**Background**

We supply drive components to a large maker of assembly and packaging machines, which reopens our prices every year. Its compact axes need a 200 W AC servo motor with a built-in absolute encoder and attached leads. A separate 200 V three-phase drive, already in the machine's cabinet, feeds it. No brake is needed.

**Goals**

- Give 0.64 N m at 3,000 rpm continuously and 2.23 N m at peak, and reach at least 6,000 rpm. The drive gives at most 6 A a phase.
- Bearings last 15,000 h at 3,000 rpm with 245 N across the middle of the shaft end and 98 N along it, together.
- Resolve 24 bits a turn, true to 1 arc minute, and count turns with the power off, from a battery in the machine's cable.
- Works cost of 55 euros at 100,000 motors a year.

**Constraints**

- Standard face: 60 mm square flange, pilot 50 h7 and 3 mm high, four M4 screws on a 70 mm circle, plain shaft 11 h6 that ends 30 mm before the mounting face.
- At most 75 mm behind the mounting face and 48 mm above the axis, leads aside. At most 0.9 kg.
- Rated torque without a break on an aluminium plate of 250 x 250 x 6 mm in air of 40 °C, with the winding below 130 °C.
- IP65, except at the shaft and the plugs. Some orders add a shaft oil seal, which must fit without changing any other part.
- Leads end in a four-way and a nine-way nylon plug at 4.14 mm pitch. A pull of 50 N on a lead must not reach its connections, and the earth core must be the last to go taut.
- Our works and its suppliers cover moulding in plastic and rubber, machining, grinding, sheet metal, stamping, forging, casting, sintering, extrusion, gear cutting, winding, potting, circuit boards and plating.

## Design

**A belt on a short shaft**

The belt pulls with 245 N at 15 mm before the mounting face. With bearings centred 8.6 and 47.5 mm behind it, the front one carries 245 x 62.5 / 38.9 = 394 N and the rear one 149 N. A 6002 in front, rated at 5.85 kN, lasts (5,850 / 394)³ million turns, or 18,000 h at 3,000 rpm. Under the same load a 6001, rated at 5.4 kN, would last 14,300 h, short of the target. The seal option rules it out too: the seal runs on a 14 mm land, and the bearing has to pass over that land to its seat.

The rear bearing also takes the thrust. With 98 N and a preload of 50 N, its equivalent load is 0.56 x 149 + 1.68 x 148 = 332 N, and a 6001 lasts 24,000 h. Both are stock sizes from many makers, which helps in price talks.

The shaft is C45, turned and ground. Bending at the step behind the 11 mm end is 245 x 11.4 N mm, or 21 MPa. The step's 0.5 mm radius about doubles that to 43 MPa, against some 250 MPa that C45 bears in rotating bending, so the bearings set its size, not its strength.

**Fitting it all into 75 mm**

Bearings placed beyond the winding heads are the simple layout. Here both bearing bosses reach into the heads instead, by 2.3 mm in front and 6.5 mm behind. That gives 67.5 mm from the mounting face to the encoder dome. Without the overlap it would be 76.3 mm, over the limit.

The stator stack is 22 mm long, with a 55 mm outside and a 37 mm bore. Twelve teeth with one coil each keep the heads short. With ten poles they cog every 6 degrees, so the magnets stand in two rows 3 degrees apart, which cancels the main part of it. The magnets, under an aramid wrap, leave 0.35 mm of air to the teeth.

**Getting 80 turns on each tooth**

A one-piece stator ring would be simpler to stamp, but a winding needle needs a lane of about 2 mm between neighbouring coils. That would cost about a quarter of the copper. So each tooth is a separate stack, wound in the open, and an undercut rib and groove lock the twelve into a ring.

The turns follow from the drive. With 80 turns of 0.375 mm wire I estimate 0.465 N m per ampere, still to be tested. Rated torque then needs 0.64 / 0.465 = 1.38 A, and the peak about 5 A. At 6,000 rpm the back EMF is 0.465 x 628 / √3 = 169 V warm, about 180 V cold. A hundred turns would exceed 200 V, and sixty would need 6.7 A.

The wire carries 1.38 / 0.110 = 12.5 A/mm², too much for coils that stand in air. Heat-conducting epoxy therefore fills the space between winding and frame. It also buries the connection ring, an FR4 board that joins the coils into a star. The price is a stator that can't be repaired.

**One casting from flange to rear**

An extruded tube between two end castings would add a joint, a seal and an alignment error. One die-cast frame carries the flange, pilot, front bearing and stator, and at 100,000 a year its tool pays back. This is the main choice made for cost. A second casting, the rear bracket, closes the frame.

Both are aluminium A380 and weigh about 180 g together. Zinc casts well too, but would add about 260 g and break the mass limit. The frame's flanks lean by 0.7 degrees for the die. Its corners are hollowed behind the flange so that the M4 heads can be reached.

The frame is shrunk on the stator with 0.05 mm of grip. A cast key enters a fork on the lowest front insulator and sets the angle of the three phase posts under their window.

**Holding the shaft along its axis**

The rear bearing locates the shaft. A bevelled circlip wedges its outer ring against the bracket's lip, and the encoder hub clamps its inner ring to the shaft's shoulder. The front bearing slides in its seat on a wave washer, which takes up thermal growth and preloads both bearings.

**One arc minute from a small disc**

A magnetic encoder chip is cheaper, but typically errs by several arc minutes. An optical disc of 2,048 lines, sampled at 16 bits a line, gives 27 bits a turn. Its track runs at a radius of 10.5 mm, so an eccentricity of 0.02 mm alone costs 390 arc seconds. The disc therefore has 0.15 mm of play round its spigot. It is centred to 2 µm while the shaft turns in its own bearings, then bonded. That leaves 39 arc seconds, which an error table reduces further.

A ring magnet in the aluminium hub serves the battery-fed turn counter. The board stands on a carrier of PPS-GF40 that can shift 0.2 mm to centre the sensor.

**Two leads through a sealed skin**

The power lead leaves forward over the frame, so it adds no length. Its housing and the encoder cover are moulded in PBT-GF30. O-rings seal both spigots of the bracket, and a gasket and two grommets of NBR seal the leads.

A crimped ferrule on each lead takes a pull before it reaches the wires. The power lead's is a hexagon in a slot, so it stops twist as well. The phases end in a keyed plug. The earth core loops round them to its own screw and is at least twice as long, so it goes taut last.

**What the other processes ask**

Laminations are stamped from 0.5 mm M400-50A, whose self-bonding varnish holds the stacks without welds. Brass balance rings are stamped too. Coil insulators are moulded in PA6-GF30, and each gate sits on the tip of a locating peg, where its scar lies free in the yoke's hole. The carrier has a flat on its foot for the same purpose.

**Building and opening it**

Teeth are wound, locked into a ring, joined by the connection ring and lowered into the warm frame. The phase socket follows, then the potting. The rotor gets its bracket and both bearings outside the frame, pressed by their inner rings, so no force passes through the balls. It then goes in from the rear.

Hub, disc, carrier, board and cover follow, then the power lead, its housing and the label. Cover, cap and housing unscrew for service. A new disc or board needs a fresh calibration.

**Check against the brief**

- Rated and peak torque, and 6,000 rpm: to be tested. The estimated torque constant gives 1.38 A, about 5 A and about 180 V, all within the drive's limits.
- Bearing life: met, 18,000 h in front and 24,000 h behind, against 15,000 h.
- Resolution: 27 bits by calculation, to be tested for noise. Accuracy of 1 arc minute: to be tested.
- Turn count with the power off: to be tested.
- Mounting face and shaft: met, with a 60 mm flange, four 4.5 mm holes on a 70 mm circle, a pilot 3 mm high and a shaft end of 30 mm. Pilot and shaft are held to 49.975–50.000 and 10.989–11.000 mm. The pilot's band is tight for turning and needs its own inspection.
- Length: met, 67.5 of 75 mm. Height above the axis: met, 42.2 of 48 mm, at the power housing.
- Mass: about 0.8 kg by estimate, to be weighed.
- Continuous duty: I expect about 90 °C in the winding and 85 °C at the encoder board. To be tested.
- IP65 and the 50 N pull: to be tested.
- Oil seal: met, with a 29 mm seat 4 mm deep in every frame and a 14 mm land on every shaft.
- Plugs and earth core: met, with four and nine ways at 4.14 mm pitch, and an earth core twice as long as the phases.
- Cost: not costed. The one-piece cast frame, stamped cores and stock bearings serve it, but every part and step must be priced against the 55 euros before release.

Weak spots: a pull on the shaft above the 50 N preload shifts it by the rear bearing's play, about 0.1 mm. The brief's 98 N does so whenever it pulls. This needs a wave washer that presses with more than 98 N. The rear 6001 would then last about 15,000 h at best, so it needs a bearing with a higher rating too. The front insulators pass the frame's wall at only about 0.1 mm. A casting can vary by more, so their plates must be cut back or the wall cored wider. The pin assignments of the optical chip, converter and turn counter must be checked against their data sheets before boards are ordered. The converter and turn counter aren't in the model yet and must be added.

design.py (build123d, millimetres) builds the pieces and their assembly, and ends with product, the parts list, where each made piece names the folder of its shop programs. Its other words: bodies: what moves as one, the first standing still; joins: how the copies of a body hold; joints: a tree, each at 0 in the pose drawn; flexible: thin and springy; cables: drawn only; order: each copy with the way it comes from, and how far; show: about six seconds of the product at work; stands: false if it is held, hung or bolted down; mounted: what a wall, door or bench holds; in_place: wound, tied or threaded where it sits; carries: the load of its use; yearly: how many are made in a year; spec: the ratings, loads, sizes and flows of such a product; drives: what moves each axis; tools: tool points with their payload; tolerances: datums, sizes and fits that matter, by piece. Part 1 of 2:

FILE: design.py
"""AC servo motor: 60 mm flange, 200 W, 200 V, twelve teeth and ten poles, with an absolute encoder and attached leads."""
import functools
import math

from build123d import *


# Pieces on the axis are built with z rearward from the mounting face and y up; the label is on their -x side.

# Flange: the standard face of a 60 mm servo motor (PCD 70 for M4, pilot 50 h7 x 3, shaft 11 h6 x 30)
FLANGE, FLANGE_T, FLANGE_R, FLANGE_EDGE, FLANGE_BLEND = 60, 6.5, 4.5, 0.5, 0.8
BOLT_CIRCLE, BOLT_HOLE, BOLT_EDGE = 70, 4.5, 0.2
PILOT_D, PILOT_H = 49.99, 3
PILOT_LIMITS = (49.975, 50)  # h7
RIM_D, LAND_D, RECESS_DEPTH, RECESS_SLOPE = 46.6, 35.4, 1, 0.85
SEAL_SEAT_D, SEAL_FLOOR, SHAFT_HOLE_D = 29, 1, 18.4
AXIS_HEIGHT = FLANGE / 2

# Frame
FRAME_END, FRAME_DRAFT = 50, 0.7
FRAME_LOBE, FRAME_LOBE_R, RELIEF_R = 19.8, 2.6, 5.7
FRONT_SEAT_D, FRONT_SEAT_FLOOR = 32.01, 2.5  # H6 seat for a 6002, which slides in it
FRONT_WALL, FRONT_BOSS_D, FRONT_BOSS_END = 3.2, 36.4, 12
FRONT_RIBS, FRONT_RIB_W, FRONT_RIB_END = 6, 2.4, 7.5
STATOR_KEY_W, STATOR_KEY_Y, STATOR_KEY_END = 2, 25.7, 13.6  # cast key that clocks the stator
CORED_D, CORE_DRAFT = 52.9, 1  # the cored room at the front wall
SEAT_Y = 29.1  # milled seat of the power housing, above the axis
WINDOW_W, WINDOW_L, WINDOW_Z = 15, 4.3, 44.8  # takes the phase socket
LABEL_L, LABEL_H, LABEL_T, LABEL_Z = 33.5, 14.5, 0.1, 27

# The screws at the rear form a pinwheel: each corner relief has a bracket screw on one side and a cover screw on the other
SCREW_FAR, SCREW_NEAR = 26.5, 16.4
BRACKET_SCREWS = [(-SCREW_FAR, SCREW_NEAR), (-SCREW_NEAR, -SCREW_FAR), (SCREW_FAR, -SCREW_NEAR), (SCREW_NEAR, SCREW_FAR)]
THIN_EARS = [(-SCREW_NEAR, SCREW_FAR), (SCREW_NEAR, -SCREW_FAR)]
THICK_EARS = [(-SCREW_FAR, -SCREW_NEAR), (SCREW_FAR, SCREW_NEAR)]
BRACKET_THREAD, COVER_THREAD = 8, 6  # tapped depths in the frame
DOWEL_AT, DOWEL_D, DOWEL_L, DOWEL_DEPTH = (27.1, 11.9), 2, 8, 3.5  # clocks bracket and cover
DOWEL_HOLE, DOWEL_SLIP = 2, 2.1  # reamed for the m6 pin in the frame, drilled clear in the bracket

# Stator
TEETH, STATOR_D, STATOR_BORE = 12, 55, 37
SHRINK_FIT = 0.05  # on the diameter; 0.03 is left at rated load, and the resin, keyed by the ribs, can bear the torque alone
SHEET, SHEETS, STACK_START = 0.5, 44, 15
STACK = SHEET * SHEETS
STACK_END, STACK_MID = STACK_START + STACK, STACK_START + STACK / 2
HALF_PITCH = 180 / TEETH
YOKE_Y, TOOTH_W, TIP_W, NECK_Y = 24.5, 4.4, 7.2, 19.3
LOCK_AT, LOCK_R, LOCK_OUT = 26.45, 0.5, 0.3  # undercut rib on one yoke edge and groove on the other, which lock the ring
YOKE_PEG_Y, YOKE_PEG_D, YOKE_PEG_L, YOKE_HOLE = 25.9, 1, 1.5, 1.1  # locates the insulators
FILM, FILM_LAP, FLAP_Y = 0.19, 1.4, 18.3  # slot liner: thickness, lap past each end of the stack, end of its flap in the slot's mouth
END_PAD, INNER_LIP_H, OUTER_LIP_H, STANDOFF_H, LIP_T, PLATE_Y = 1.7, 4.3, 5.3, 5.6, 1, 26.45  # insulators
WIRE_D, TURNS, COIL_BUILD = 0.375, 80, 3.45  # grade 2 enamel, 0.434 over all at most: nine close layers hold 83 turns
COIL_OFF, COIL_CORNER = FILM + 0.04, 0.5  # from the iron and from the segment's edge
COIL_Y0, COIL_Y1 = NECK_Y + COIL_OFF, YOKE_Y - COIL_OFF
PIN_CIRCLE, PIN_TURN, PIN_D, PIN_L, PIN_FOOT = 51, 4.5, 0.8, 6, 1.5  # in pairs, so that the ring fits only where it is wired rightly
PIN_BLOCK_W, PIN_BLOCK_H = 6.2, 3.9
PIN_X = PIN_CIRCLE / 2 * math.sin(math.radians(PIN_TURN))
PIN_Y = PIN_CIRCLE / 2 * math.cos(math.radians(PIN_TURN))
RING_D, RING_BORE, RING_T, RING_Z = 53.6, 38, 1.2, STACK_END + STANDOFF_H  # connection ring
RING_PIN_HOLE, RING_POST_HOLE = 1.1, 1.4
POTTING_END = 46.7  # the resin buries the ring, the pins and the posts 1 mm deep at least
PHASE_PITCH, POST_Y, POST_D, POST_HEAD_D, POST_H = 5, 20.6, 1.2, 1.8, 1.8
POSTS = [(k * PHASE_PITCH, POST_Y) for k in (-1, 0, 1)]  # phases W, U, V

# Rotor: 0.29 kg cm2 in all
POLES, CORE_D, CORE_BORE, SKEW = 10, 31, 16, 3  # two rows of magnets, SKEW apart
MAGNET_T, MAGNET_EDGE, MAGNET_ARC, MAGNET_L = 2.5, 1, 32, STACK / 2
CORE_RIB_W, CORE_RIB_H, WRAP_T = 0.9, 0.6, 0.15
BALANCE_D, BALANCE_T, BALANCE_HOLES, BALANCE_HOLE_D, BALANCE_CIRCLE = 35, 1, 10, 3.5, 26

# Bearings: under the rated 245 N and 98 N at 3000 rpm, the front one lasts 18,000 h and the rear one 24,000 h
WAVE_OD, WAVE_ID, WAVE_T, WAVE_HIGH, WAVE_FREE = 31.6, 26.4, 0.4, 1.6, 2.6  # 50 N at its fitted height
FRONT_BEARING, FRONT_BEARING_Z = (15, 32, 9, 20.4), FRONT_SEAT_FLOOR + WAVE_HIGH  # 6002: bore, outside, width, inner ring
REAR_BEARING, REAR_BEARING_Z = (12, 28, 8, 17.1), 43.5  # 6001, clamped on both rings
REAR_BEARING_END = REAR_BEARING_Z + REAR_BEARING[2]
BORE_CLIP_D, BORE_CLIP_T, BORE_CLIP_BEVEL, BORE_CLIP_GROOVE = 29.7, 1.2, 15, 30.2  # its bevel wedges the outer ring against the lip
BORE_CLIP_Z, BORE_CLIP_RELIEF = REAR_BEARING_Z - BORE_CLIP_T, 0.2  # the groove runs on under the bearing, so the clip bears on the ring alone

# Shaft
SHAFT_D, SHAFT_OUT, SHAFT_EDGE = 10.995, 30, 0.5
SHAFT_LIMITS = (10.989, 11)  # h6
SEAL_LAND_D, SEAL_LAND_START, SEAL_LAND_END = 14, -3.6, 2.4
FRONT_JOURNAL_D, REAR_JOURNAL_D, HUB_SEAT_D = 15.005, 12.005, 7.995
CORE_SEAT_D, CORE_SEAT_END = 16.05, 39.3  # straight knurl, which cuts into the core and the balance rings
COLLAR_D, COLLAR_START, COLLAR_END = 19, FRONT_BEARING_Z + FRONT_BEARING[2], STACK_START - BALANCE_T
NECK_D, JOURNAL_END, SHAFT_END = 15, REAR_BEARING_END - 0.3, 54.6
RELIEF_W, SMALL_RELIEF_W, RELIEF_DEPTH = 1.3, 0.9, 0.2  # grinding reliefs
CENTRE_D, CENTRE_PILOT, CENTRE_DEPTH = 3.3, 1.6, 4  # DIN 332 A 1.6 at the output end
REAR_CENTRE_D, HUB_THREAD, HUB_THREAD_DRILLED = 4, 7.5, 9.5  # centre with an M3 thread for the hub's screw

# Rear bracket
BRACKET_T, BRACKET_HALF, BRACKET_LOBE, BRACKET_LOBE_R = 3, 29.35, 19.1, 2.8
BRACKET_END, BRACKET_DRAFT = FRAME_END + BRACKET_T, 2
SPIGOT_H, FRONT_SPIGOT_D, FRONT_SPIGOT_BORE = 3, 54.97, 49.6
REAR_SPIGOT_D, REAR_SPIGOT_BORE = 51.8, 46
FRONT_CORD, FRONT_GROOVE_D, FRONT_GROOVE_Z, FRONT_GROOVE_W = 1, 53.4, 47.9, 1.3  # 20 % squeeze
REAR_CORD, REAR_GROOVE_D, REAR_GROOVE_Z, REAR_GROOVE_W = 1.5, 49.6, 53.4, 2  # 20 % squeeze; thicker, for the moulded bore
REAR_BOSS_D, REAR_BOSS_START, LIP_HOLE_D = 34.4, 40.2, 18
ENCODER_BOSS_D, ENCODER_BOSS_START, REAR_RIB_W = 5, 47.5, 2.2

# Encoder
HUB_Z, HUB_D, HUB_BORE, HUB_BORE_END, HUB_HOLE = REAR_BEARING_END, 16, 8, 55, 3.2  # its screw draws it onto the bearing's inner ring
HUB_FLANGE_D, HUB_FLANGE_Z, HUB_SPIGOT_D = 19.5, 56.4, 14.7
TURN_MAGNET, TURN_MAGNET_Z, TURN_MAGNET_SEAT = (6, 12, 2), 56.3, 12.1  # for the turn counter: bore, outside, thickness
HUB_END = TURN_MAGNET_Z + TURN_MAGNET[2]
DISC_D, DISC_BORE, DISC_T, DISC_Z = 26, 15, 0.6, 57.4  # 0.15 of play round the spigot, for centring
BOARD_D, BOARD_FLAT, BOARD_T, BOARD_Z = 43, 18.5, 1.2, 60.3  # its parts face the disc, and the lead passes its flat
BOARD_SCREW_R, BOARD_SCREW_TURN = 19, 30
BOARD_SCREWS = [tuple(place.position)[:2] for place in PolarLocations(BOARD_SCREW_R, 3, BOARD_SCREW_TURN).local_locations]
BOARD_PEGS, PEG_D, PEG_HOLE, BOARD_HOLE = [(-19, -4), (19, -4)], 1.4, 1.6, 2.5
CARRIER_FOOT_T, CARRIER_BORE, CARRIER_WALL, CARRIER_GAP = 1.6, 29, 1.5, 10
CARRIER_FLAT = 22.2  # a flat on the foot's rim keeps the gate's vestige off the bracket's register
SENSOR_Y, SENSOR_W, SENSOR_H = -10.5, 5, 0.9
SOCKET_AT, SOCKET_W, SOCKET_L, SOCKET_H, SOCKET_WAYS = (-6.5, -7), 9, 5.35, 3.2, 7  # Pico-Clasp, 1 mm pitch, on the board's back
BOARD_PLUG_W, BOARD_PLUG_T, BOARD_PLUG_OUT = 8, 2.8, 2

# Encoder cover
COVER_END, THIN_EAR_END, NOTCH_END, NOTCH_R = 61, 56.2, 56.3, 3.5
COVER_BORE, COVER_FLOOR = 52, 58.8
DOME_D, DOME_END, DOME_WALL = 49, 67.5, 1.8
HOOD_W, HOOD_R, HOOD_END = 22, 27.7, 66.8  # room for the encoder wires
TOWER_W, TOWER_FRONT, TOWER_FOOT, TOWER_LEAN = 25, 51.3, 29.6, 10
CAP_Y, CAP_Z = 34.3, 55.5  # middle of the cap's seat
CAP_FRONT, CAP_REAR, CAP_TOP_REAR, CAP_T = 4.3, 4.4, 2.9, 3.7
CAP_PAD_W, CAP_PAD_H, CAP_PAD_REAR, CAP_SCREW_X = 13.6, 1.3, 3.5, 8.7
GLAND_W, GLAND_L, GLAND_R, GLAND_Y, GLAND_Z = 10.8, 6.6, 1.2, 31.3, 55.7  # seat of the encoder grommet
PASSAGE_W, PASSAGE_L, PASSAGE_OFFSET, PASSAGE_DEPTH = BOARD_PLUG_W + 0.9, BOARD_PLUG_T + 0.6, 1.45, 7  # the board plug goes through it
SLEEVE_D, GUIDE_Y, GUIDE_L, GUIDE_H, GUIDE_T = 2, 12.5, 4, 2.6, 1.1  # two ribs in the dome grip the sleeve of the encoder wires
INSERT_D, INSERT_L, INSERT_DEPTH = 3, 4, 4.6

# Power housing, built upright about the middle of its screws, y rearward
HOUSING_X, HOUSING_Y, GASKET_GAP, GASKET_BEAD = 1.5, 39.5, 1.3, 0.25
HOUSING_W, HOUSING_NOSE_W, HOUSING_TOP_W = 30, 17, 25
HOUSING_FRONT, HOUSING_CORNER, HOUSING_RIDGE, HOUSING_REAR = -11.5, -4.7, 3.3, 9.7
HOUSING_H, HOUSING_SHOULDER, HOUSING_WALL = 11.8, 7.4, 1.5
HOUSING_SCREW_X, POCKET_R, POCKET_FLOOR = 12.3, 2.8, 6.1
LEAD_Z, LEAD_COLLAR_R, LEAD_COLLAR_L, LEAD_NOSE_R, LEAD_NOSE_L = 4.6, 6, 2.2, 5.6, 1.2
DIMPLE_Y, DIMPLE_D = -7.5, 2.6
THROAT_R, CRADLE_R, CRADLE_L, CRADLE_RIB = 4.7, 5.4, 2.2, 1.1  # arches for the power grommet, open below, so the housing goes on last
THROAT_LEAN = 4  # of the throat's flanks, behind the collar: they wedge the grommet, and the mould shuts along their edge
COLUMN_R, STOP_D = 2.75, 3.8  # round the screws, inside, and their feet, which limit the gasket's squeeze
EARTH_AT, EARTH_TURN = (9.5, 5.3), -120
POWER_LEAD_D, ENCODER_LEAD_D, CORE_WIRE_D = 7, 5, 1.3
FERRULE_AF, FERRULE_L, FERRULE_PLAY = 8.2, 2, 0.1  # crimped to a hexagon on the power lead: its slot stops pull, push and twist
FERRULE_Y = HOUSING_FRONT + HOUSING_WALL + CRADLE_L + CRADLE_RIB + FERRULE_PLAY
CRADLE_END = FERRULE_Y + FERRULE_L + FERRULE_PLAY + CRADLE_RIB
ENCODER_FERRULE = (ENCODER_LEAD_D, 6.2, 2)  # crimped on the sheath to take a pull: bore, outside, length
PHASE_FOOT, PHASE_FLOOR, PHASE_MOUTH, PHASE_TOP = -2.1, -1.1, 3.4, 4.8  # phase socket and plug, from the housing's seat
PHASE_WALL, PHASE_COLLAR, PHASE_COLLAR_T, PHASE_PIN_D = 0.6, 0.6, 0.8, 0.8

# Small washers under the outer screws: bore, outside, thickness
M2_WASHER, M2_LOCK, M25_WASHER, M25_LOCK = (2.2, 4.5, 0.3), (2.1, 4, 0.5), (2.7, 6, 0.5), (2.6, 5.1, 0.6)

LOW = (Align.CENTER, Align.CENTER, Align.MIN)
HIGH = (Align.CENTER, Align.CENTER, Align.MAX)
CAP_NORMAL = (0, math.cos(math.radians(TOWER_LEAN)), -math.sin(math.radians(TOWER_LEAN)))
CAP_PLANE = Plane((0, CAP_Y, CAP_Z), x_dir=(-1, 0, 0), z_dir=CAP_NORMAL)  # its y runs rearward
GLAND_PLANE = Plane((0, GLAND_Y, GLAND_Z), x_dir=(-1, 0, 0), z_dir=(0, 1, 0))
SEAT_PLANE = Plane((-HOUSING_X, SEAT_Y, HOUSING_Y), x_dir=(-1, 0, 0), z_dir=(0, 1, 0))
HOUSING_SCREWS = [(-HOUSING_SCREW_X, 0), (HOUSING_SCREW_X, 0)]
WINDOW_AT = (-HOUSING_X, WINDOW_Z - HOUSING_Y)
CAP_SCREWS = [(-CAP_SCREW_X, 0), (CAP_SCREW_X, 0)]


def tan(degrees):
    return math.tan(math.radians(degrees))


def polar(radius, degrees):
    """A point at that angle from +y toward +x."""
    return radius * math.sin(math.radians(degrees)), radius * math.cos(math.radians(degrees))


def edge_x(y, inset=0):
    """Where a stator segment's edge, moved in by inset, crosses y."""
    return y * tan(HALF_PITCH) - inset / math.cos(math.radians(HALF_PITCH))


def outline(points, plane=Plane.XY):
    """A closed outline through (x, y); a third number rounds that corner."""
    with BuildSketch(plane) as sketch:
        with BuildLine():
            Polyline(*[p[:2] for p in points], close=True)
        make_face()
        for x, y, radius in [p for p in points if len(p) > 2]:
            fillet(sketch.vertices().sort_by_distance((x, y))[0], radius)
    return sketch.sketch


def half_section(points):
    """The outline (radius, z) of a round feature."""
    return outline(points, Plane.XZ)


def mirrored(points):
    """The right half of an outline, followed by its left half."""
    return [*points, *[(-p[0], *p[1:]) for p in points[::-1]]]


def lobed(start, end, half, lobe, lobe_r, lean):
    """A length of the motor's section: a square whose corners are relieved behind the bolt holes."""
    corner, turns = [(half, lobe, lobe_r), (lobe, lobe, RELIEF_R), (lobe, half, lobe_r)], [(1, 0), (0, 1), (-1, 0), (0, -1)]
    with BuildPart() as block:
        extrude(outline([(x * c - y * s, x * s + y * c, r) for c, s in turns for x, y, r in corner], Plane.XY.offset(start)), amount=end - start, dir=(0, 0, 1))
        draft(block.faces().sort_by(Axis.Z)[1:-1], Plane.XY.offset(start), lean)
    return block.part


def arch(radius, centre, foot, y, lean=1.5):
    """An upright arch across y, which spreads by lean toward its foot."""
    x, z = polar(radius, 90 - lean)
    spread = x + (centre + z - foot) * tan(lean)
    with BuildSketch(Plane.XZ.offset(-y)) as sketch:
        with BuildLine():
            Polyline((-x, centre + z), (-spread, foot), (spread, foot), (x, centre + z))
            ThreePointArc((x, centre + z), (0, centre + radius), (-x, centre + z))
        make_face()
    return sketch.sketch


def housing_plan(inset=0):
    """Footprint of the power housing."""
    slant = inset * tan(22.5)
    return mirrored([(HOUSING_NOSE_W / 2 - slant, HOUSING_FRONT + inset), (HOUSING_W / 2 - inset, HOUSING_CORNER + slant),
                     (HOUSING_W / 2 - inset, HOUSING_REAR - inset)])


def seat_plan():
    """The milled seat: the housing's footprint with its collar, open to the rear."""
    nose, corner, rear = housing_plan(-0.4)[:3]
    collar = LEAD_COLLAR_R + 0.6
    return mirrored([(collar, nose[1] - LEAD_COLLAR_L, 1.6), (collar, nose[1]), (*nose, 1.6), (*corner, 1.6), (rear[0], rear[1] + 4)])


# ---------------------------------------------------------------- frame and bracket

def cored_r(z):
    return CORED_D / 2 + (z - FRONT_WALL) * tan(CORE_DRAFT)


PILOT_FACE = [(RIM_D / 2, -PILOT_H), (RIM_D / 2 - RECESS_SLOPE, RECESS_DEPTH - PILOT_H, 0.5), (LAND_D / 2 + RECESS_SLOPE, RECESS_DEPTH - PILOT_H, 0.5),
              (LAND_D / 2, -PILOT_H)]
FRONT_ROOM = [(FRONT_BOSS_D / 2, FRONT_BOSS_END, 0.6), (FRONT_BOSS_D / 2 + 0.5, FRONT_WALL, 1.2), (CORED_D / 2, FRONT_WALL, 1.2)]


def flange_blends():
    """The fillets between the flange's back and the corner reliefs, which run out on the flats."""
    with BuildPart() as blends:
        add(lobed(FLANGE_EDGE, FLANGE_T + 2 * FLANGE_BLEND, FLANGE / 2, FRAME_LOBE, FRAME_LOBE_R, FRAME_DRAFT))
        with Locations((0, 0, FLANGE_T)):
            Box(2 * FLANGE, 2 * FLANGE, 1, align=HIGH)
        fillet(blends.faces().filter_by(Plane.XY).sort_by(Axis.Z)[-2].inner_wires()[0].edges(), FLANGE_BLEND)
        with BuildSketch(Plane.XY.offset(FLANGE_EDGE)):
            RectangleRounded(FLANGE - 0.04, FLANGE - 0.04, FLANGE_R)
        extrude(amount=FLANGE_T + FLANGE_BLEND, taper=FRAME_DRAFT, mode=Mode.INTERSECT)
    return blends.part


@functools.cache
def frame_skin(end=FRAME_END):
    """Flange and body, drafted from the parting at the flange's edge."""
    with BuildPart() as skin:
        with BuildSketch(Plane.XY.offset(FLANGE_EDGE)) as flange:
            RectangleRounded(FLANGE, FLANGE, FLANGE_R)
        extrude(amount=FLANGE_T - FLANGE_EDGE, taper=FRAME_DRAFT)
        add(lobed(FLANGE_EDGE, end, FLANGE / 2, FRAME_LOBE, FRAME_LOBE_R, FRAME_DRAFT))
        add(flange_blends())
        extrude(Plane.XY.offset(FLANGE_EDGE).reverse() * flange.sketch_local, amount=FLANGE_EDGE, taper=45)
    return skin.part


@functools.cache
def front_ribs():
    """Ribs from the front bearing's boss to the wall, and the stator's key at the bottom"""
    half = FRONT_RIB_W / 2
    section = mirrored([(half + 1, FRONT_WALL - 0.5), (half + 1, FRONT_WALL), (half, FRONT_WALL, 0.8), (half - 0.3, FRONT_RIB_END, 0.6)])
    with BuildPart() as rib:
        extrude(outline(section, Plane.YZ.offset(FRONT_BOSS_D / 2 - 0.9)), amount=(STATOR_D - FRONT_BOSS_D) / 2 + 1, dir=(1, 0, 0))
    foot, rise = FRONT_WALL - 0.5, STATOR_KEY_END - FRONT_WALL + 0.5
    with BuildPart() as key:
        extrude(outline(mirrored([(STATOR_KEY_W / 2 + rise * tan(1.5), foot), (STATOR_KEY_W / 2, STATOR_KEY_END, 0.8)]), Plane.XZ), amount=FLANGE, both=True)
        extrude(outline([(-STATOR_D / 2, foot), (rise * tan(1.5) - STATOR_KEY_Y, foot), (-STATOR_KEY_Y, STATOR_KEY_END + 0.1),
                         (-STATOR_D / 2, STATOR_KEY_END + 0.1)], Plane.YZ), amount=FLANGE, both=True, mode=Mode.INTERSECT)
    with BuildPart() as ribs:
        with PolarLocations(0, FRONT_RIBS):
            add(rib.part)
        add(key.part)
    return ribs.part


def make_frame():
    pilot, seal, seat, bore = PILOT_D / 2, SEAL_SEAT_D / 2, FRONT_SEAT_D / 2, STATOR_D / 2
    with BuildPart() as frame:
        add(frame_skin())
        revolve(half_section([(0, 0), (pilot, 0), (pilot, 0.3 - PILOT_H), (pilot - 0.3, -PILOT_H), *PILOT_FACE, (0, -PILOT_H)]), Axis.Z)
        revolve(half_section([
            (0, -PILOT_H), (seal + 0.3, -PILOT_H), (seal, 0.3 - PILOT_H), (seal, SEAL_FLOOR - 0.6), (seal - 0.6, SEAL_FLOOR),  # seat for the optional oil seal
            (SHAFT_HOLE_D / 2, SEAL_FLOOR), (SHAFT_HOLE_D / 2, FRONT_SEAT_FLOOR),
            (seat, FRONT_SEAT_FLOOR), (seat, FRONT_BOSS_END - 0.5), (seat + 0.5, FRONT_BOSS_END), *FRONT_ROOM,
            (cored_r(STACK_START), STACK_START), (bore, STACK_START),  # the stator stops on this shoulder
            (bore, FRAME_END - 0.7), (bore + 0.4, FRAME_END), (0, FRAME_END)]), Axis.Z, mode=Mode.SUBTRACT)
        add(front_ribs())
        with PolarLocations(BOLT_CIRCLE / 2, 4, 45):
            Cylinder(BOLT_HOLE / 2, FLANGE_T, align=LOW, mode=Mode.SUBTRACT)
            Cone(BOLT_HOLE / 2 + BOLT_EDGE, BOLT_HOLE / 2, BOLT_EDGE, align=LOW, mode=Mode.SUBTRACT)
        with Locations(Plane.XY.offset(FRAME_END)):
            for spots, size, pitch, depth in ((BRACKET_SCREWS, 3, 0.5, BRACKET_THREAD), (THIN_EARS + THICK_EARS, 2.5, 0.45, COVER_THREAD)):
                with Locations(*spots):
                    Cylinder(size / 2, depth, align=HIGH, mode=Mode.SUBTRACT)
                    Cylinder((size - pitch) / 2, depth + 1.5, align=HIGH, mode=Mode.SUBTRACT)
            with Locations(DOWEL_AT):
                Cylinder(DOWEL_HOLE / 2, DOWEL_DEPTH + 0.5, align=HIGH, mode=Mode.SUBTRACT)
                Cylinder(DOWEL_HOLE / 2 - 0.1, DOWEL_DEPTH + 1.2, align=HIGH, mode=Mode.SUBTRACT)
        extrude(outline(seat_plan(), SEAT_PLANE), amount=1, dir=(0, 1, 0), mode=Mode.SUBTRACT)
        with BuildSketch(SEAT_PLANE):
            with Locations(WINDOW_AT):
                SlotOverall(WINDOW_W, WINDOW_L)
            with Locations(*HOUSING_SCREWS):
                Circle(2 / 2)
            with Locations(EARTH_AT):
                Circle(2.5 / 2)
        extrude(amount=-8, mode=Mode.SUBTRACT)
    return frame.part


BRACKET_ROOM = [(REAR_BOSS_D / 2, REAR_BOSS_START), (REAR_BOSS_D / 2 + 0.5, FRAME_END, 1), (FRONT_SPIGOT_BORE / 2 - 0.3, FRAME_END, 1),
                (FRONT_SPIGOT_BORE / 2, FRAME_END - SPIGOT_H)]


@functools.cache
def encoder_bosses():
    """Bosses for the encoder's screws, and the ribs that stiffen the plate"""
    def side(half):
        return [(half + 0.9, FRAME_END + 0.5), (half + 0.9, FRAME_END), (half, FRAME_END, 0.7), (half - 0.15, ENCODER_BOSS_START, 0.4)]

    with BuildPart() as boss:
        revolve(half_section([(0, FRAME_END + 0.5), *side(ENCODER_BOSS_D / 2), (0, ENCODER_BOSS_START)]), Axis.Z)
        extrude(outline(mirrored(side(REAR_RIB_W / 2)), Plane.YZ.offset(REAR_BOSS_D / 2 - 0.6 - BOARD_SCREW_R)),
                amount=(FRONT_SPIGOT_BORE - REAR_BOSS_D) / 2 + 1.6, dir=(1, 0, 0))
    with BuildPart() as bosses:
        with PolarLocations(BOARD_SCREW_R, 3, BOARD_SCREW_TURN):
            add(boss.part)
    return bosses.part


def make_rear_bracket():
    seat, clip, lip = REAR_BEARING[1] / 2, BORE_CLIP_GROOVE / 2, LIP_HOLE_D / 2
    front, rear, register = FRONT_SPIGOT_D / 2, REAR_SPIGOT_D / 2, REAR_SPIGOT_BORE / 2
    start, end = FRAME_END - SPIGOT_H, BRACKET_END + SPIGOT_H
    with BuildPart() as bracket:
        add(lobed(FRAME_END, BRACKET_END, BRACKET_HALF, BRACKET_LOBE, BRACKET_LOBE_R, BRACKET_DRAFT))
        revolve(half_section([
            (0, REAR_BOSS_START), *BRACKET_ROOM, (front - 0.3, start), (front, start + 0.3),
            (front, FRONT_GROOVE_Z), (FRONT_GROOVE_D / 2, FRONT_GROOVE_Z), (FRONT_GROOVE_D / 2, FRONT_GROOVE_Z + FRONT_GROOVE_W),
            (front, FRONT_GROOVE_Z + FRONT_GROOVE_W), (front, BRACKET_END), (rear, BRACKET_END),
            (rear, REAR_GROOVE_Z), (REAR_GROOVE_D / 2, REAR_GROOVE_Z), (REAR_GROOVE_D / 2, REAR_GROOVE_Z + REAR_GROOVE_W), (rear, REAR_GROOVE_Z + REAR_GROOVE_W),
            (rear, end - 0.3), (rear - 0.3, end), (register + 0.3, end), (register, end - 0.3), (register, BRACKET_END), (0, BRACKET_END)]), Axis.Z)
        add(encoder_bosses())
        revolve(half_section([
            (0, REAR_BOSS_START), (seat + 0.4, REAR_BOSS_START), (seat, REAR_BOSS_START + 0.4),
            (seat, BORE_CLIP_Z), (clip, BORE_CLIP_Z + (clip - seat) * tan(BORE_CLIP_BEVEL)),
            (clip, REAR_BEARING_Z + BORE_CLIP_RELIEF), (seat, REAR_BEARING_Z + BORE_CLIP_RELIEF),
            (seat, REAR_BEARING_END), (lip, REAR_BEARING_END), (lip, BRACKET_END), (0, BRACKET_END)]), Axis.Z, mode=Mode.SUBTRACT)
        with BuildSketch(Plane.XY.offset(BRACKET_END)):
            for spots, size in ((BRACKET_SCREWS, 3.2), (THIN_EARS + THICK_EARS, 2.7), (BOARD_SCREWS, 2), ([DOWEL_AT], DOWEL_SLIP)):
                with Locations(*spots):
                    Circle(size / 2)
        extrude(amount=ENCODER_BOSS_START - BRACKET_END, mode=Mode.SUBTRACT)
    return bracket.part


# ---------------------------------------------------------------- stator

def make_stator_lamination():
    outer, inner, out = (STATOR_D + SHRINK_FIT) / 2, STATOR_BORE / 2, math.degrees(LOCK_OUT / LOCK_AT)
    tip = (TIP_W / 2, math.sqrt(inner**2 - (TIP_W / 2) ** 2))
    with BuildPart() as lamination:
        with BuildSketch() as flat:
            with BuildLine():
                for side in (1, -1):
                    Polyline(*[(side * x, y) for x, y in (polar(outer, HALF_PITCH), (edge_x(YOKE_Y), YOKE_Y), (TOOTH_W / 2, YOKE_Y), (TOOTH_W / 2, NECK_Y),
                                                          (TIP_W / 2, NECK_Y), tip)])
                ThreePointArc(polar(outer, HALF_PITCH), (0, outer), polar(outer, -HALF_PITCH))
                ThreePointArc(tip, (0, inner), (-tip[0], tip[1]))
            make_face()
            fillet([v for v in flat.vertices() if abs(v.X) < TIP_W / 2 + 0.1], SHEET / 2)
            with Locations(polar(LOCK_AT, -HALF_PITCH - out)):
                Circle(LOCK_R)
            with Locations(polar(LOCK_AT, HALF_PITCH - out)):
                Circle(LOCK_R + 0.02, mode=Mode.SUBTRACT)
            with Locations((0, YOKE_PEG_Y)):
                Circle(YOKE_HOLE / 2, mode=Mode.SUBTRACT)
        extrude(amount=SHEET)
    return lamination.part


FRONT_END, REAR_END = Pos(0, 0, STACK_START) * Rot(0, 180, 0), Pos(0, 0, STACK_END)
PIN_SEATS = [Pos(x, PIN_Y, PIN_FOOT) for x in (-PIN_X, PIN_X)]
LIP_X, LIP_Y = edge_x(YOKE_Y, 0.15), YOKE_Y + LIP_T
LIP_END = [(LIP_X, YOKE_Y), (LIP_X - 0.5, LIP_Y)]  # cut back, so that the next segment's rib slides past
LINER_L, LINER_SEAT = STACK + 2 * FILM_LAP, 0.01
# The liner's outer face, from the tooth's tip round the slot to the end of the flap
LINER_PATH = [(edge_x(NECK_Y, FILM + 0.06), NECK_Y + LINER_SEAT), (TOOTH_W / 2 + LINER_SEAT, NECK_Y + LINER_SEAT),
              (TOOTH_W / 2 + LINER_SEAT, YOKE_Y - LINER_SEAT), (edge_x(YOKE_Y - LINER_SEAT, LINER_SEAT), YOKE_Y - LINER_SEAT),
              (edge_x(FLAP_Y, LINER_SEAT), FLAP_Y)]


def make_slot_liner():
    """The winder cuts and creases it, and it lines a half slot from end to end. Its flap is folded over the wound coil, so two part each phase from the next."""
    start, neck, root, corner, end = LINER_PATH
    across = polar(FILM, HALF_PITCH - 90)
    inside = [(end[0] + across[0], end[1] + across[1]), (edge_x(root[1] - FILM, LINER_SEAT + FILM), root[1] - FILM, FILM),
              (root[0] + FILM, root[1] - FILM, FILM), (neck[0] + FILM, neck[1] + FILM, FILM), (start[0], start[1] + FILM)]
    with BuildPart() as liner:
        extrude(outline([start, *[(*p, 2 * FILM) for p in (neck, root, corner)], end, *inside]), amount=LINER_L / 2, both=True)
    return liner.part


def coil_end(lip_h):
    """What both insulators share: z = 0 lies on the stack's end, and the slot liners lap its pad and both lips."""
    flank, bore = TOOTH_W / 2, STATOR_BORE / 2 + 0.03
    tip = (TIP_W / 2, math.sqrt(bore**2 - (TIP_W / 2) ** 2))
    with BuildPart() as insulator:
        with BuildSketch():  # inner lip
            with BuildLine():
                Polyline(*mirrored([tip, (tip[0], NECK_Y), (flank - 0.1, NECK_Y), (flank - 0.3, COIL_Y0 - 0.02)]))
                ThreePointArc((-tip[0], tip[1]), (0, bore), tip)
            make_face()
        extrude(amount=INNER_LIP_H, dir=(0, 0, 1), taper=0.5)
        extrude(outline(mirrored([(flank, 0), (flank - 0.02, END_PAD, 0.3)]), Plane.XZ.offset(0.3 - NECK_Y)), amount=YOKE_Y - NECK_Y + 0.6,
                dir=(0, 1, 0))  # pad under the coil's end
        extrude(outline(mirrored([*LIP_END, (PIN_BLOCK_W / 2, LIP_Y + 0.6), (flank, PLATE_Y)])), amount=LIP_T, dir=(0, 0, 1),
                taper=1)  # plate on the yoke
        extrude(outline(mirrored(LIP_END)), amount=lip_h, dir=(0, 0, 1), taper=1)  # outer lip
        with Locations((0, YOKE_PEG_Y)):
            Cone(YOKE_PEG_D / 2 - 0.04, YOKE_PEG_D / 2, YOKE_PEG_L, align=HIGH)
    return insulator.part


def make_front_insulator():
    """The frame's key enters the fork on the back of the lowest one."""
    with BuildPart() as insulator:
        add(coil_end(OUTER_LIP_H))
        with BuildSketch(), Locations((0, PLATE_Y - 0.1)), GridLocations(STATOR_KEY_W + LIP_T + 0.15, 0, 2, 1):
            Rectangle(LIP_T, PLATE_Y - LIP_Y + 0.3, align=(Align.CENTER, Align.MAX))
        extrude(amount=OUTER_LIP_H, taper=0.8)
    return insulator.part


def make_rear_insulator():
    """Moulded round the coil's two pins; the connection ring rests on its two horns."""
    with BuildPart() as insulator:
        add(coil_end(PIN_BLOCK_H))
        extrude(outline(mirrored([(PIN_BLOCK_W / 2, YOKE_Y), (PIN_BLOCK_W / 2, LIP_Y + 0.6), (TOOTH_W / 2, PLATE_Y)])), amount=PIN_BLOCK_H,
                dir=(0, 0, 1), taper=1)  # block for the pins
        with BuildSketch():
            add(outline(mirrored(LIP_END)))
            Rectangle(PIN_BLOCK_W, STATOR_D, mode=Mode.SUBTRACT)
        extrude(amount=STANDOFF_H, dir=(0, 0, 1), taper=1)
        with Locations(*PIN_SEATS):
            add(make_coil_pin(), mode=Mode.SUBTRACT)
    return insulator.part


def make_coil():
    """One concentrated coil about the middle of its tooth, with both ends wrapped round their pins."""
    window_w, window_l = TOOTH_W + 2 * COIL_OFF, STACK + 2 * END_PAD
    lead_z = STACK / 2 + PIN_BLOCK_H + 0.5
    full = (window_w / 2 + COIL_BUILD - edge_x(0, COIL_OFF)) / tan(HALF_PITCH)  # from here outward the slot has room for all layers
    with BuildPart() as coil:
        for y in (COIL_Y0, full, COIL_Y1):
            build = min(edge_x(y, COIL_OFF) - window_w / 2, COIL_BUILD)
            with BuildSketch(Plane.XZ.offset(-y)):
                RectangleRounded(window_w + 2 * build, window_l + 2 * build, COIL_CORNER + build)
        loft(ruled=True)
        with BuildSketch(Plane.XZ.offset(-COIL_Y0)):
            RectangleRounded(window_w, window_l, COIL_CORNER)
        extrude(amount=COIL_Y0 - COIL_Y1, mode=Mode.SUBTRACT)
        with BuildSketch(Plane.XZ.offset(-PIN_Y)), Locations((-PIN_X, lead_z), (PIN_X, lead_z)):
            Circle(WIRE_D / 2)
        extrude(amount=PIN_Y - COIL_Y1 + WIRE_D)
        with Locations((-PIN_X, PIN_Y, lead_z), (PIN_X, PIN_Y, lead_z)):
            Cylinder(PIN_D / 2 + WIRE_D, 2.5 * WIRE_D)
            Cylinder(PIN_D / 2 + 0.01, 3 * WIRE_D, mode=Mode.SUBTRACT)
    return coil.part


def make_potting():
    """Cast in the frame under vacuum at 60 C, then held at 3 bar, which drives it through the slots into the front room in under a minute.
    A mandrel fills the bore, and its collar, with the gate, closes the rear and gives the level."""
    inner, boss = STATOR_BORE / 2, FRONT_BOSS_D / 2
    lined = [(edge_x(y, inset), y) for y, inset in ((NECK_Y - 0.1, FILM + 0.1), (FLAP_Y - 0.1, FILM + 0.1), (FLAP_Y - 0.1, -0.1), (YOKE_Y + 0.2, -0.1))]
    with BuildPart() as tooth:
        add(Pos(0, 0, STACK_MID) * make_coil())
        add([FRONT_END * make_front_insulator(), REAR_END * make_rear_insulator()])
        extrude(outline(mirrored(lined), Plane.XY.offset(STACK_MID)), amount=LINER_L / 2 + 0.05, both=True)
        with Locations((0, (NECK_Y + YOKE_Y) / 2, STACK_MID)):
            Box(TOOTH_W + 1, YOKE_Y - NECK_Y + 0.3, STACK + 2 * END_PAD + 0.3)
        with Locations(REAR_END), Locations(*PIN_SEATS):
            Cylinder(PIN_D / 2 + WIRE_D + 0.05, PIN_L, align=LOW)
    with BuildPart() as potting:
        revolve(half_section([(inner, FRONT_BOSS_END - 1), (boss + 0.06, FRONT_BOSS_END - 1), *FRONT_ROOM[1:], (cored_r(STACK_START), STACK_START),
                              (inner, STACK_START)]), Axis.Z)
        revolve(half_section([(inner, STACK_END), (STATOR_D / 2, STACK_END), (STATOR_D / 2, POTTING_END), (inner, POTTING_END)]), Axis.Z)
        with BuildSketch(Plane.XY.offset(STACK_START)), PolarLocations(inner + 0.55, TEETH, HALF_PITCH), GridLocations(0, 1.4, 1, 2):
            Rectangle(0.9, 0.7)  # the slots' mouths, on both sides of the flaps
        extrude(amount=STACK)
        add(front_ribs(), mode=Mode.SUBTRACT)
        with PolarLocations(0, TEETH):
            add(tooth.part, mode=Mode.SUBTRACT)
        with Locations((0, 0, RING_Z)):
            add(make_tube(RING_BORE, RING_D, RING_T), mode=Mode.SUBTRACT)
        with Locations((0, 0, RING_Z - 0.4)), Locations(*POSTS):
            Cylinder(POST_HEAD_D / 2, RING_T + POST_H + 0.4, align=LOW, mode=Mode.SUBTRACT)
        with Locations(SEAT_PLANE):
            with Locations(WINDOW_AT):
                add(make_phase_socket(), mode=Mode.SUBTRACT)
                with Locations((0, 0, PHASE_FLOOR - 0.2)):
                    Box(WINDOW_W - 0.4, WINDOW_L - 0.4, 2, align=LOW, mode=Mode.SUBTRACT)
            with Locations(*HOUSING_SCREWS):  # plugs keep it clear of the screws' tips
                Cylinder(1.1, 4.1, align=HIGH, mode=Mode.SUBTRACT)
    return potting.part


def make_pin(d, length):
    with BuildPart() as pin:
        Cylinder(d / 2, length, align=LOW)
        chamfer(pin.edges().filter_by(GeomType.CIRCLE), d / 8)
    return pin.part


def make_coil_pin():
    return make_pin(PIN_D, PIN_L)


def make_phase_post():
    """Forked: a tail of the phase socket slides into its slot."""
    with BuildPart() as post:
        Cylinder(POST_HEAD_D / 2, POST_H, align=LOW)
        Cylinder(POST_D / 2, RING_T + 0.4, align=HIGH)
        with Locations((0, 0, WINDOW_Z - PHASE_PIN_D / 2 - RING_Z - RING_T - 0.2)):
            Box(PHASE_PIN_D + 0.04, POST_HEAD_D, POST_H, align=LOW, mode=Mode.SUBTRACT)
    return post.part


def phase_plan(grow, z, keyed=False):
    """The section of the phase socket, grown or shrunk; the key lies off centre."""
    width, length = WINDOW_W - 0.1 + 2 * grow, WINDOW_L - 0.1 + 2 * grow
    with BuildSketch(Plane.XY.offset(z)) as plan:
        SlotOverall(width, length)
        if keyed:
            with Locations((PHASE_PITCH / 2, length / 2)):
                Rectangle(1.2, 1.4, mode=Mode.SUBTRACT)
    return plan.sketch


def make_phase_socket():
    """It plugs the frame's window and stands up into the power housing; its tails reach down to the posts."""
    with BuildPart() as socket:
        extrude(phase_plan(0, PHASE_FOOT), amount=PHASE_MOUTH - PHASE_FOOT)
        extrude(phase_plan(PHASE_COLLAR, 0), amount=PHASE_COLLAR_T)
        extrude(phase_plan(-PHASE_WALL, PHASE_FLOOR, keyed=True), amount=PHASE_MOUTH - PHASE_FLOOR, mode=Mode.SUBTRACT)
        tail = SEAT_Y - POST_Y + POST_HEAD_D / 2
        with Locations((0, 0, -tail)), GridLocations(PHASE_PITCH, 0, len(POSTS), 1):
            add(make_pin(PHASE_PIN_D, tail + PHASE_MOUTH - 1))
    return socket.part


def make_phase_plug():
    with BuildPart() as plug:
        extrude(phase_plan(0.02 - PHASE_WALL, PHASE_FLOOR, keyed=True), amount=PHASE_MOUTH - PHASE_FLOOR)  # friction lock
        chamfer(plug.faces().sort_by(Axis.Z)[0].edges(), 0.25)
        extrude(phase_plan(0, PHASE_MOUTH), amount=PHASE_TOP - PHASE_MOUTH)
        with GridLocations(PHASE_PITCH, 0, len(POSTS), 1):
            Cylinder(PHASE_PIN_D / 2, 2 * PHASE_TOP, mode=Mode.SUBTRACT)
            with Locations((0, 0, PHASE_TOP)):
                Cylinder(CORE_WIRE_D / 2 + 0.1, 1.5, align=HIGH, mode=Mode.SUBTRACT)
    return plug.part


RING_ANGLES = [2 * HALF_PITCH * k + side * PIN_TURN for k in range(TEETH) for side in (-1, 1)]
RING_PINS = [polar(PIN_CIRCLE / 2, angle) for angle in RING_ANGLES]


def make_connection_ring():
    with BuildPart() as ring:
        with BuildSketch():
            Circle(RING_D / 2)
            Circle(RING_BORE / 2, mode=Mode.SUBTRACT)
            for spots, size in ((RING_PINS, RING_PIN_HOLE), (POSTS, RING_POST_HOLE)):
                with Locations(*spots):
                    Circle(size / 2, mode=Mode.SUBTRACT)
        extrude(amount=RING_T)
    return ring.part


# ---------------------------------------------------------------- rotor

SHAFT_PROFILE = [
    (SHAFT_D / 2 - SHAFT_EDGE, -SHAFT_OUT), (SHAFT_D / 2, SHAFT_EDGE - SHAFT_OUT), (SHAFT_D / 2, SEAL_LAND_START, 0.5),
    (SEAL_LAND_D / 2 - 0.5, SEAL_LAND_START), (SEAL_LAND_D / 2, SEAL_LAND_START + 0.7), (SEAL_LAND_D / 2, SEAL_LAND_END),
    (FRONT_JOURNAL_D / 2, SEAL_LAND_END + 0.9), (FRONT_JOURNAL_D / 2, COLLAR_START), (COLLAR_D / 2, COLLAR_START), (COLLAR_D / 2, COLLAR_END),
    (CORE_SEAT_D / 2, COLLAR_END), (CORE_SEAT_D / 2, CORE_SEAT_END - 0.8), (CORE_SEAT_D / 2 - 0.4, CORE_SEAT_END),
    (NECK_D / 2, CORE_SEAT_END + 0.3), (NECK_D / 2, REAR_BEARING_Z), (REAR_JOURNAL_D / 2, REAR_BEARING_Z), (REAR_JOURNAL_D / 2, JOURNAL_END - 0.6),
    (REAR_JOURNAL_D / 2 - 0.3, JOURNAL_END),
    (HUB_SEAT_D / 2, JOURNAL_END), (HUB_SEAT_D / 2, SHAFT_END - 0.3), (HUB_SEAT_D / 2 - 0.3, SHAFT_END)]
SHAFT_GROOVES = [  # floor diameter, start, width
    (FRONT_JOURNAL_D - 2 * RELIEF_DEPTH, COLLAR_START - RELIEF_W, RELIEF_W), (REAR_JOURNAL_D - 2 * RELIEF_DEPTH, REAR_BEARING_Z, RELIEF_W),
    (HUB_SEAT_D - 2 * RELIEF_DEPTH, JOURNAL_END, SMALL_RELIEF_W)]


def make_shaft():
    cone = (CENTRE_D - CENTRE_PILOT) / 2 / tan(30)
    centre = [(0, CENTRE_DEPTH + CENTRE_PILOT / 2 / tan(59)), (CENTRE_PILOT / 2, CENTRE_DEPTH), (CENTRE_PILOT / 2, cone), (CENTRE_D / 2, 0)]
    tapped = [(REAR_CENTRE_D / 2, 0), (3 / 2, (REAR_CENTRE_D - 3) / 2 / tan(30)), (3 / 2, HUB_THREAD), (2.5 / 2, HUB_THREAD), (2.5 / 2, HUB_THREAD_DRILLED),
              (0, HUB_THREAD_DRILLED + 2.5 / 2 / tan(59))]
    with BuildPart() as shaft:
        revolve(half_section([*[(r, depth - SHAFT_OUT) for r, depth in centre], *SHAFT_PROFILE, *[(r, SHAFT_END - depth) for r, depth in tapped]]), Axis.Z)
        for floor, start, width in SHAFT_GROOVES:
            revolve(half_section([(floor / 2, start), (COLLAR_D, start), (COLLAR_D, start + width), (floor / 2, start + width)]), Axis.Z, mode=Mode.SUBTRACT)
    return shaft.part


def make_rotor_lamination():
    """Bonded into two packs, which the press fixture sets SKEW apart by their ribs."""
    with BuildPart() as lamination:
        with BuildSketch():
            Circle(CORE_D / 2)
            with PolarLocations(CORE_D / 2, POLES, 90 + 180 / POLES):
                RectangleRounded(2 * CORE_RIB_H, CORE_RIB_W, SHEET / 2)
            Circle(CORE_BORE / 2, mode=Mode.SUBTRACT)
        extrude(amount=SHEET)
    return lamination.part


def make_magnet():
    seat = CORE_D / 2 + 0.02  # glue line
    with BuildPart() as magnet:
        with BuildSketch():
            with BuildLine():
                ThreePointArc(polar(seat, -MAGNET_ARC / 2), (0, seat), polar(seat, MAGNET_ARC / 2))
                ThreePointArc(polar(seat + MAGNET_EDGE, -MAGNET_ARC / 2), (0, CORE_D / 2 + MAGNET_T), polar(seat + MAGNET_EDGE, MAGNET_ARC / 2))
                for side in (-1, 1):
                    Line(polar(seat, side * MAGNET_ARC / 2), polar(seat + MAGNET_EDGE, side * MAGNET_ARC / 2))
            make_face()
        extrude(amount=MAGNET_L)
    return magnet.part


def make_tube(bore, outside, length):
    with BuildPart() as tube:
        Cylinder(outside / 2, length, align=LOW)
        Cylinder(bore / 2, length, align=LOW, mode=Mode.SUBTRACT)
    return tube.part


def make_magnet_wrap():
    return make_tube(CORE_D + 2 * MAGNET_T, CORE_D + 2 * (MAGNET_T + WRAP_T), STACK)


def make_balance_ring():
    """Balancing putty goes into its holes as each rotor needs"""
    with BuildPart() as ring:
        with BuildSketch():
            Circle(BALANCE_D / 2)
            Circle(CORE_BORE / 2, mode=Mode.SUBTRACT)
            with PolarLocations(BALANCE_CIRCLE / 2, BALANCE_HOLES):
                Circle(BALANCE_HOLE_D / 2, mode=Mode.SUBTRACT)
        extrude(amount=BALANCE_T)
    return ring.part


# ---------------------------------------------------------------- encoder

HUB_BODY = [(HUB_D / 2 - 0.3, HUB_Z), (HUB_D / 2, HUB_Z + 0.3), (HUB_D / 2, HUB_FLANGE_Z), (HUB_FLANGE_D / 2, HUB_FLANGE_Z)]
HUB_FACE = [(HUB_SPIGOT_D / 2 - 0.3, HUB_END), (HUB_SPIGOT_D / 2, HUB_END - 0.3), (HUB_SPIGOT_D / 2, DISC_Z), (HUB_FLANGE_D / 2, DISC_Z)]


def make_encoder_hub():
    bore, hole, seat = HUB_BORE / 2, HUB_HOLE / 2, TURN_MAGNET_SEAT / 2
    with BuildPart() as hub:
        revolve(half_section([(bore + 0.3, HUB_Z), *HUB_BODY, *HUB_FACE[::-1], (seat, HUB_END), (seat, TURN_MAGNET_Z), (hole, TURN_MAGNET_Z),
                              (hole, HUB_BORE_END), (bore, HUB_BORE_END), (bore, HUB_Z + 0.3)]), Axis.Z)
    return hub.part


def make_turn_magnet():
    with BuildPart() as magnet:
        add(make_tube(*TURN_MAGNET))
        chamfer(magnet.edges().filter_by(GeomType.CIRCLE), 0.2)
    return magnet.part

def make_code_disc():
    with BuildPart() as disc:
        add(make_tube(DISC_BORE, DISC_D, DISC_T))
        chamfer(disc.edges().filter_by(GeomType.CIRCLE), 0.15)
    return disc.part


def make_encoder_carrier():
    """Its play in the bracket's register lets the sensor be centred on the disc's track before the screws are tightened."""
    foot, wall, high = REAR_SPIGOT_BORE / 2 - 0.2, BOARD_D / 2, BOARD_Z - BRACKET_END
    with BuildPart() as carrier:
        revolve(half_section([(CARRIER_BORE / 2, 0), (foot - 0.3, 0), (foot, 0.3), (foot, CARRIER_FOOT_T), (wall + 0.15, CARRIER_FOOT_T, 0.5), (wall, high),
                              (wall - CARRIER_WALL + 0.2, high), (wall - CARRIER_WALL, CARRIER_FOOT_T, 0.5), (CARRIER_BORE / 2, CARRIER_FOOT_T)]), Axis.Z)
        extrude(outline(mirrored([(CARRIER_GAP / 2 - 0.3, high / 2, 1), (CARRIER_GAP / 2, high + 1)]), Plane.XZ), amount=BOARD_D, dir=(0, 1, 0),
                mode=Mode.SUBTRACT)  # way for the lead
        with Locations((0, -CARRIER_FLAT)):
            Box(BOARD_D, CARRIER_WALL, CARRIER_FOOT_T, align=(Align.CENTER, Align.MAX, Align.MIN), mode=Mode.SUBTRACT)  # flat for the gate
        with Locations(*BOARD_SCREWS):
            Cone(2.6, 2.45, high, align=LOW)
            Cone(BOARD_HOLE / 2, BOARD_HOLE / 2 + 0.1, high, align=LOW, mode=Mode.SUBTRACT)
        with Locations(*BOARD_PEGS):
            Cone(1.5, 1.35, high, align=LOW)
            with Locations((0, 0, high)):
                Cylinder(PEG_D / 2, BOARD_T, align=LOW)
        chamfer(carrier.edges().group_by(Axis.Z)[-1], 0.3)
    return carrier.part


def make_encoder_board():
    with BuildPart() as board:
        with BuildSketch():
            Circle(BOARD_D / 2)
            with Locations((0, BOARD_FLAT)):
                Rectangle(BOARD_D, BOARD_D, align=(Align.CENTER, Align.MIN), mode=Mode.SUBTRACT)
            for spots, size in ((BOARD_SCREWS, BOARD_HOLE), (BOARD_PEGS, PEG_HOLE)):
                with Locations(*spots):
                    Circle(size / 2, mode=Mode.SUBTRACT)
        extrude(amount=BOARD_T)
    return board.part


def make_optical_sensor():
    with BuildPart() as sensor:
        Box(SENSOR_W, SENSOR_W, SENSOR_H, align=LOW)
        with Locations((0, 0, SENSOR_H)):
            Box(3, 3, 0.1, align=HIGH, mode=Mode.SUBTRACT)  # window of emitter and detector
    return sensor.part


def make_board_socket():
    """Its mouth faces +y and lies off centre, so the plug goes in one way only."""
    with BuildPart() as socket:
        Box(SOCKET_W, SOCKET_L, SOCKET_H, align=LOW)
        with Locations((0, SOCKET_L / 2, 0.8)):
            Box(BOARD_PLUG_W - 0.4, 3, 1.9, align=(Align.CENTER, Align.MAX, Align.MIN), mode=Mode.SUBTRACT)
    return socket.part


def make_board_plug():
    with BuildPart() as plug:
        with Locations((0, SOCKET_L / 2, 0.8)):
            Box(BOARD_PLUG_W - 0.4 + 0.04, 3, 1.9, align=(Align.CENTER, Align.MAX, Align.MIN))  # friction lock
        with Locations((0, SOCKET_L / 2, SOCKET_H / 2)):
            Box(BOARD_PLUG_W, BOARD_PLUG_OUT, BOARD_PLUG_T, align=(Align.CENTER, Align.MIN, Align.CENTER))
    return plug.part


# ---------------------------------------------------------------- cover, cap and power housing

def lobe_cut(spot, plane, back):
    """Takes the lobe round a screw away, open to both of its outer sides; back lengthens it along the flat."""
    x, y = spot
    sx, sy = math.copysign(1, x), math.copysign(1, y) * plane.y_dir.Y
    near_x, near_y = abs(x) - NOTCH_R - back * (abs(x) < abs(y)), abs(y) - NOTCH_R - back * (abs(y) < abs(x))
    corners = [(near_x, near_y, NOTCH_R - 0.8), (near_x + 12, near_y), (near_x + 12, near_y + 12), (near_x, near_y + 12)]
    return outline([(sx * p[0], sy * p[1], *p[2:]) for p in corners[::int(sx * sy)]], plane)


@functools.cache
def cover_notches():
    """Room for the heads of the bracket screws."""
    with BuildPart() as notches:
        for spot in BRACKET_SCREWS:
            extrude(lobe_cut(spot, Plane.XY.offset(BRACKET_END), 0.2), amount=NOTCH_END - BRACKET_END, taper=3)
    return notches.part


def hood_plan(z, inset):
    with BuildSketch(Plane.XY.offset(z)) as plan:
        Circle(HOOD_R - inset)
        Rectangle(HOOD_W - 2 * inset, HOOD_R + 1, align=(Align.CENTER, Align.MIN), mode=Mode.INTERSECT)
        fillet(plan.vertices(), 3 - inset)
    return plan.sketch


@functools.cache
def cover_room():
    bore, dome = COVER_BORE / 2, DOME_D / 2 - DOME_WALL
    with BuildPart() as room:
        revolve(half_section([(0, BRACKET_END), (bore + 0.45, BRACKET_END), (bore + 0.01, BRACKET_END + 0.6), (bore - 0.04, COVER_FLOOR, 0.8),
                              (dome, COVER_FLOOR, 0.8), (dome - 0.2, DOME_END - DOME_WALL, 0.8), (0, DOME_END - DOME_WALL)]), Axis.Z)
        extrude(hood_plan(COVER_FLOOR - 1.5, DOME_WALL), amount=HOOD_END - DOME_WALL - COVER_FLOOR + 1.5, taper=1.5)
        with BuildSketch(Plane.XY.offset(DOME_END - DOME_WALL)), Locations((0, GUIDE_Y)), GridLocations(SLEEVE_D + GUIDE_T - 0.05, 0, 2, 1):
            RectangleRounded(GUIDE_T, GUIDE_L, 0.4)  # they keep the slack of the wires in the dome, away from the spigot and the disc
        extrude(amount=GUIDE_H, dir=(0, 0, -1), taper=0.5, mode=Mode.SUBTRACT)
    return room.part


@functools.cache
def cover_pockets():
    """The dowel's hole, and pockets in the rim that thin the foot of the tower"""
    with BuildPart() as pockets:
        with BuildSketch(Plane.XY.offset(BRACKET_END)) as plan:
            with GridLocations(2 * CAP_SCREW_X - 0.4, 0, 2, 1), Locations((0, BRACKET_HALF - 1.1)):
                Rectangle(5.4, 5, align=(Align.CENTER, Align.MAX))
            Circle(COVER_BORE / 2 + 1.3, mode=Mode.SUBTRACT)
            fillet(plan.vertices(), 0.5)
        extrude(amount=COVER_FLOOR - BRACKET_END, taper=1)
        with Locations((*DOWEL_AT, BRACKET_END)):
            Cylinder(DOWEL_D / 2 + 0.1, DOWEL_L - DOWEL_DEPTH - BRACKET_T + 0.5, align=LOW)
    return pockets.part


@functools.cache
def tower_holes():
    """The grommet's seat, and the passage that leads behind the bracket's spigot"""
    with BuildPart() as holes:
        with BuildSketch(GLAND_PLANE):
            RectangleRounded(GLAND_W, GLAND_L, GLAND_R)
        extrude(amount=5, taper=-1)
        with BuildSketch(GLAND_PLANE.reverse()):
            with Locations((0, -PASSAGE_OFFSET)):
                RectangleRounded(PASSAGE_W, PASSAGE_L, 0.5)
        extrude(amount=PASSAGE_DEPTH, taper=1)
    return holes.part


def make_encoder_cover(drilled=True):
    """It leaves the mould without the leaning holes of the inserts."""
    with BuildPart() as cover:
        add(lobed(BRACKET_END, COVER_END, BRACKET_HALF + 0.05, BRACKET_LOBE + 0.1, BRACKET_LOBE_R, 1))
        fillet(cover.edges().group_by(Axis.Z)[-1], 0.5)
        for spot in THIN_EARS:
            extrude(lobe_cut(spot, Plane.XY.offset(COVER_END).reverse(), 0.05), amount=COVER_END - THIN_EAR_END, taper=1, mode=Mode.SUBTRACT)
        revolve(half_section([(0, COVER_END - 1), (DOME_D / 2, COVER_END - 1), (DOME_D / 2 - 0.2, DOME_END, 2), (0, DOME_END)]), Axis.Z)
        extrude(hood_plan(COVER_END - 1, 0), amount=HOOD_END - COVER_END + 1, taper=1.5)
        add(tower())
        for hollow in (cover_room(), cover_notches(), cover_pockets(), tower_holes()):
            add(hollow, mode=Mode.SUBTRACT)
        with Locations(Plane.XY.offset(BRACKET_END)), Locations(*THIN_EARS, *THICK_EARS):
            Cylinder(2.8 / 2, COVER_END - BRACKET_END, align=LOW, mode=Mode.SUBTRACT)
        if drilled:
            with Locations(CAP_PLANE), Locations(*CAP_SCREWS):
                Cylinder(INSERT_D / 2, INSERT_DEPTH, align=HIGH, mode=Mode.SUBTRACT)
                with Locations((0, 0, -INSERT_DEPTH)):
                    Cone(0, INSERT_D / 2, INSERT_D / 2 / tan(59), align=HIGH, mode=Mode.SUBTRACT)
    return cover.part


def tower():
    """The leaning block under the cap; it overhangs the bracket, and narrows both ways from the parting."""
    seat = [tuple(CAP_PLANE.from_local_coords((0, along, 0)))[1:] for along in (0.05 - CAP_FRONT, CAP_REAR)]
    side = [(TOWER_FOOT - 0.04, BRACKET_END), (TOWER_FOOT, TOWER_FRONT), *seat, (TOWER_FOOT + 0.3, COVER_END), (HOOD_R, COVER_END), (HOOD_R, BRACKET_END)]
    plan = mirrored([(TOWER_W / 2 - 0.06, TOWER_FRONT - 1), (TOWER_W / 2, BRACKET_END), (TOWER_W / 2 - 0.16, COVER_END + 1)])
    with BuildPart() as block:
        extrude(outline(side, Plane.YZ), amount=TOWER_W, both=True)
        extrude(outline(plan, Plane.XZ), amount=FLANGE, both=True, mode=Mode.INTERSECT)
    return block.part
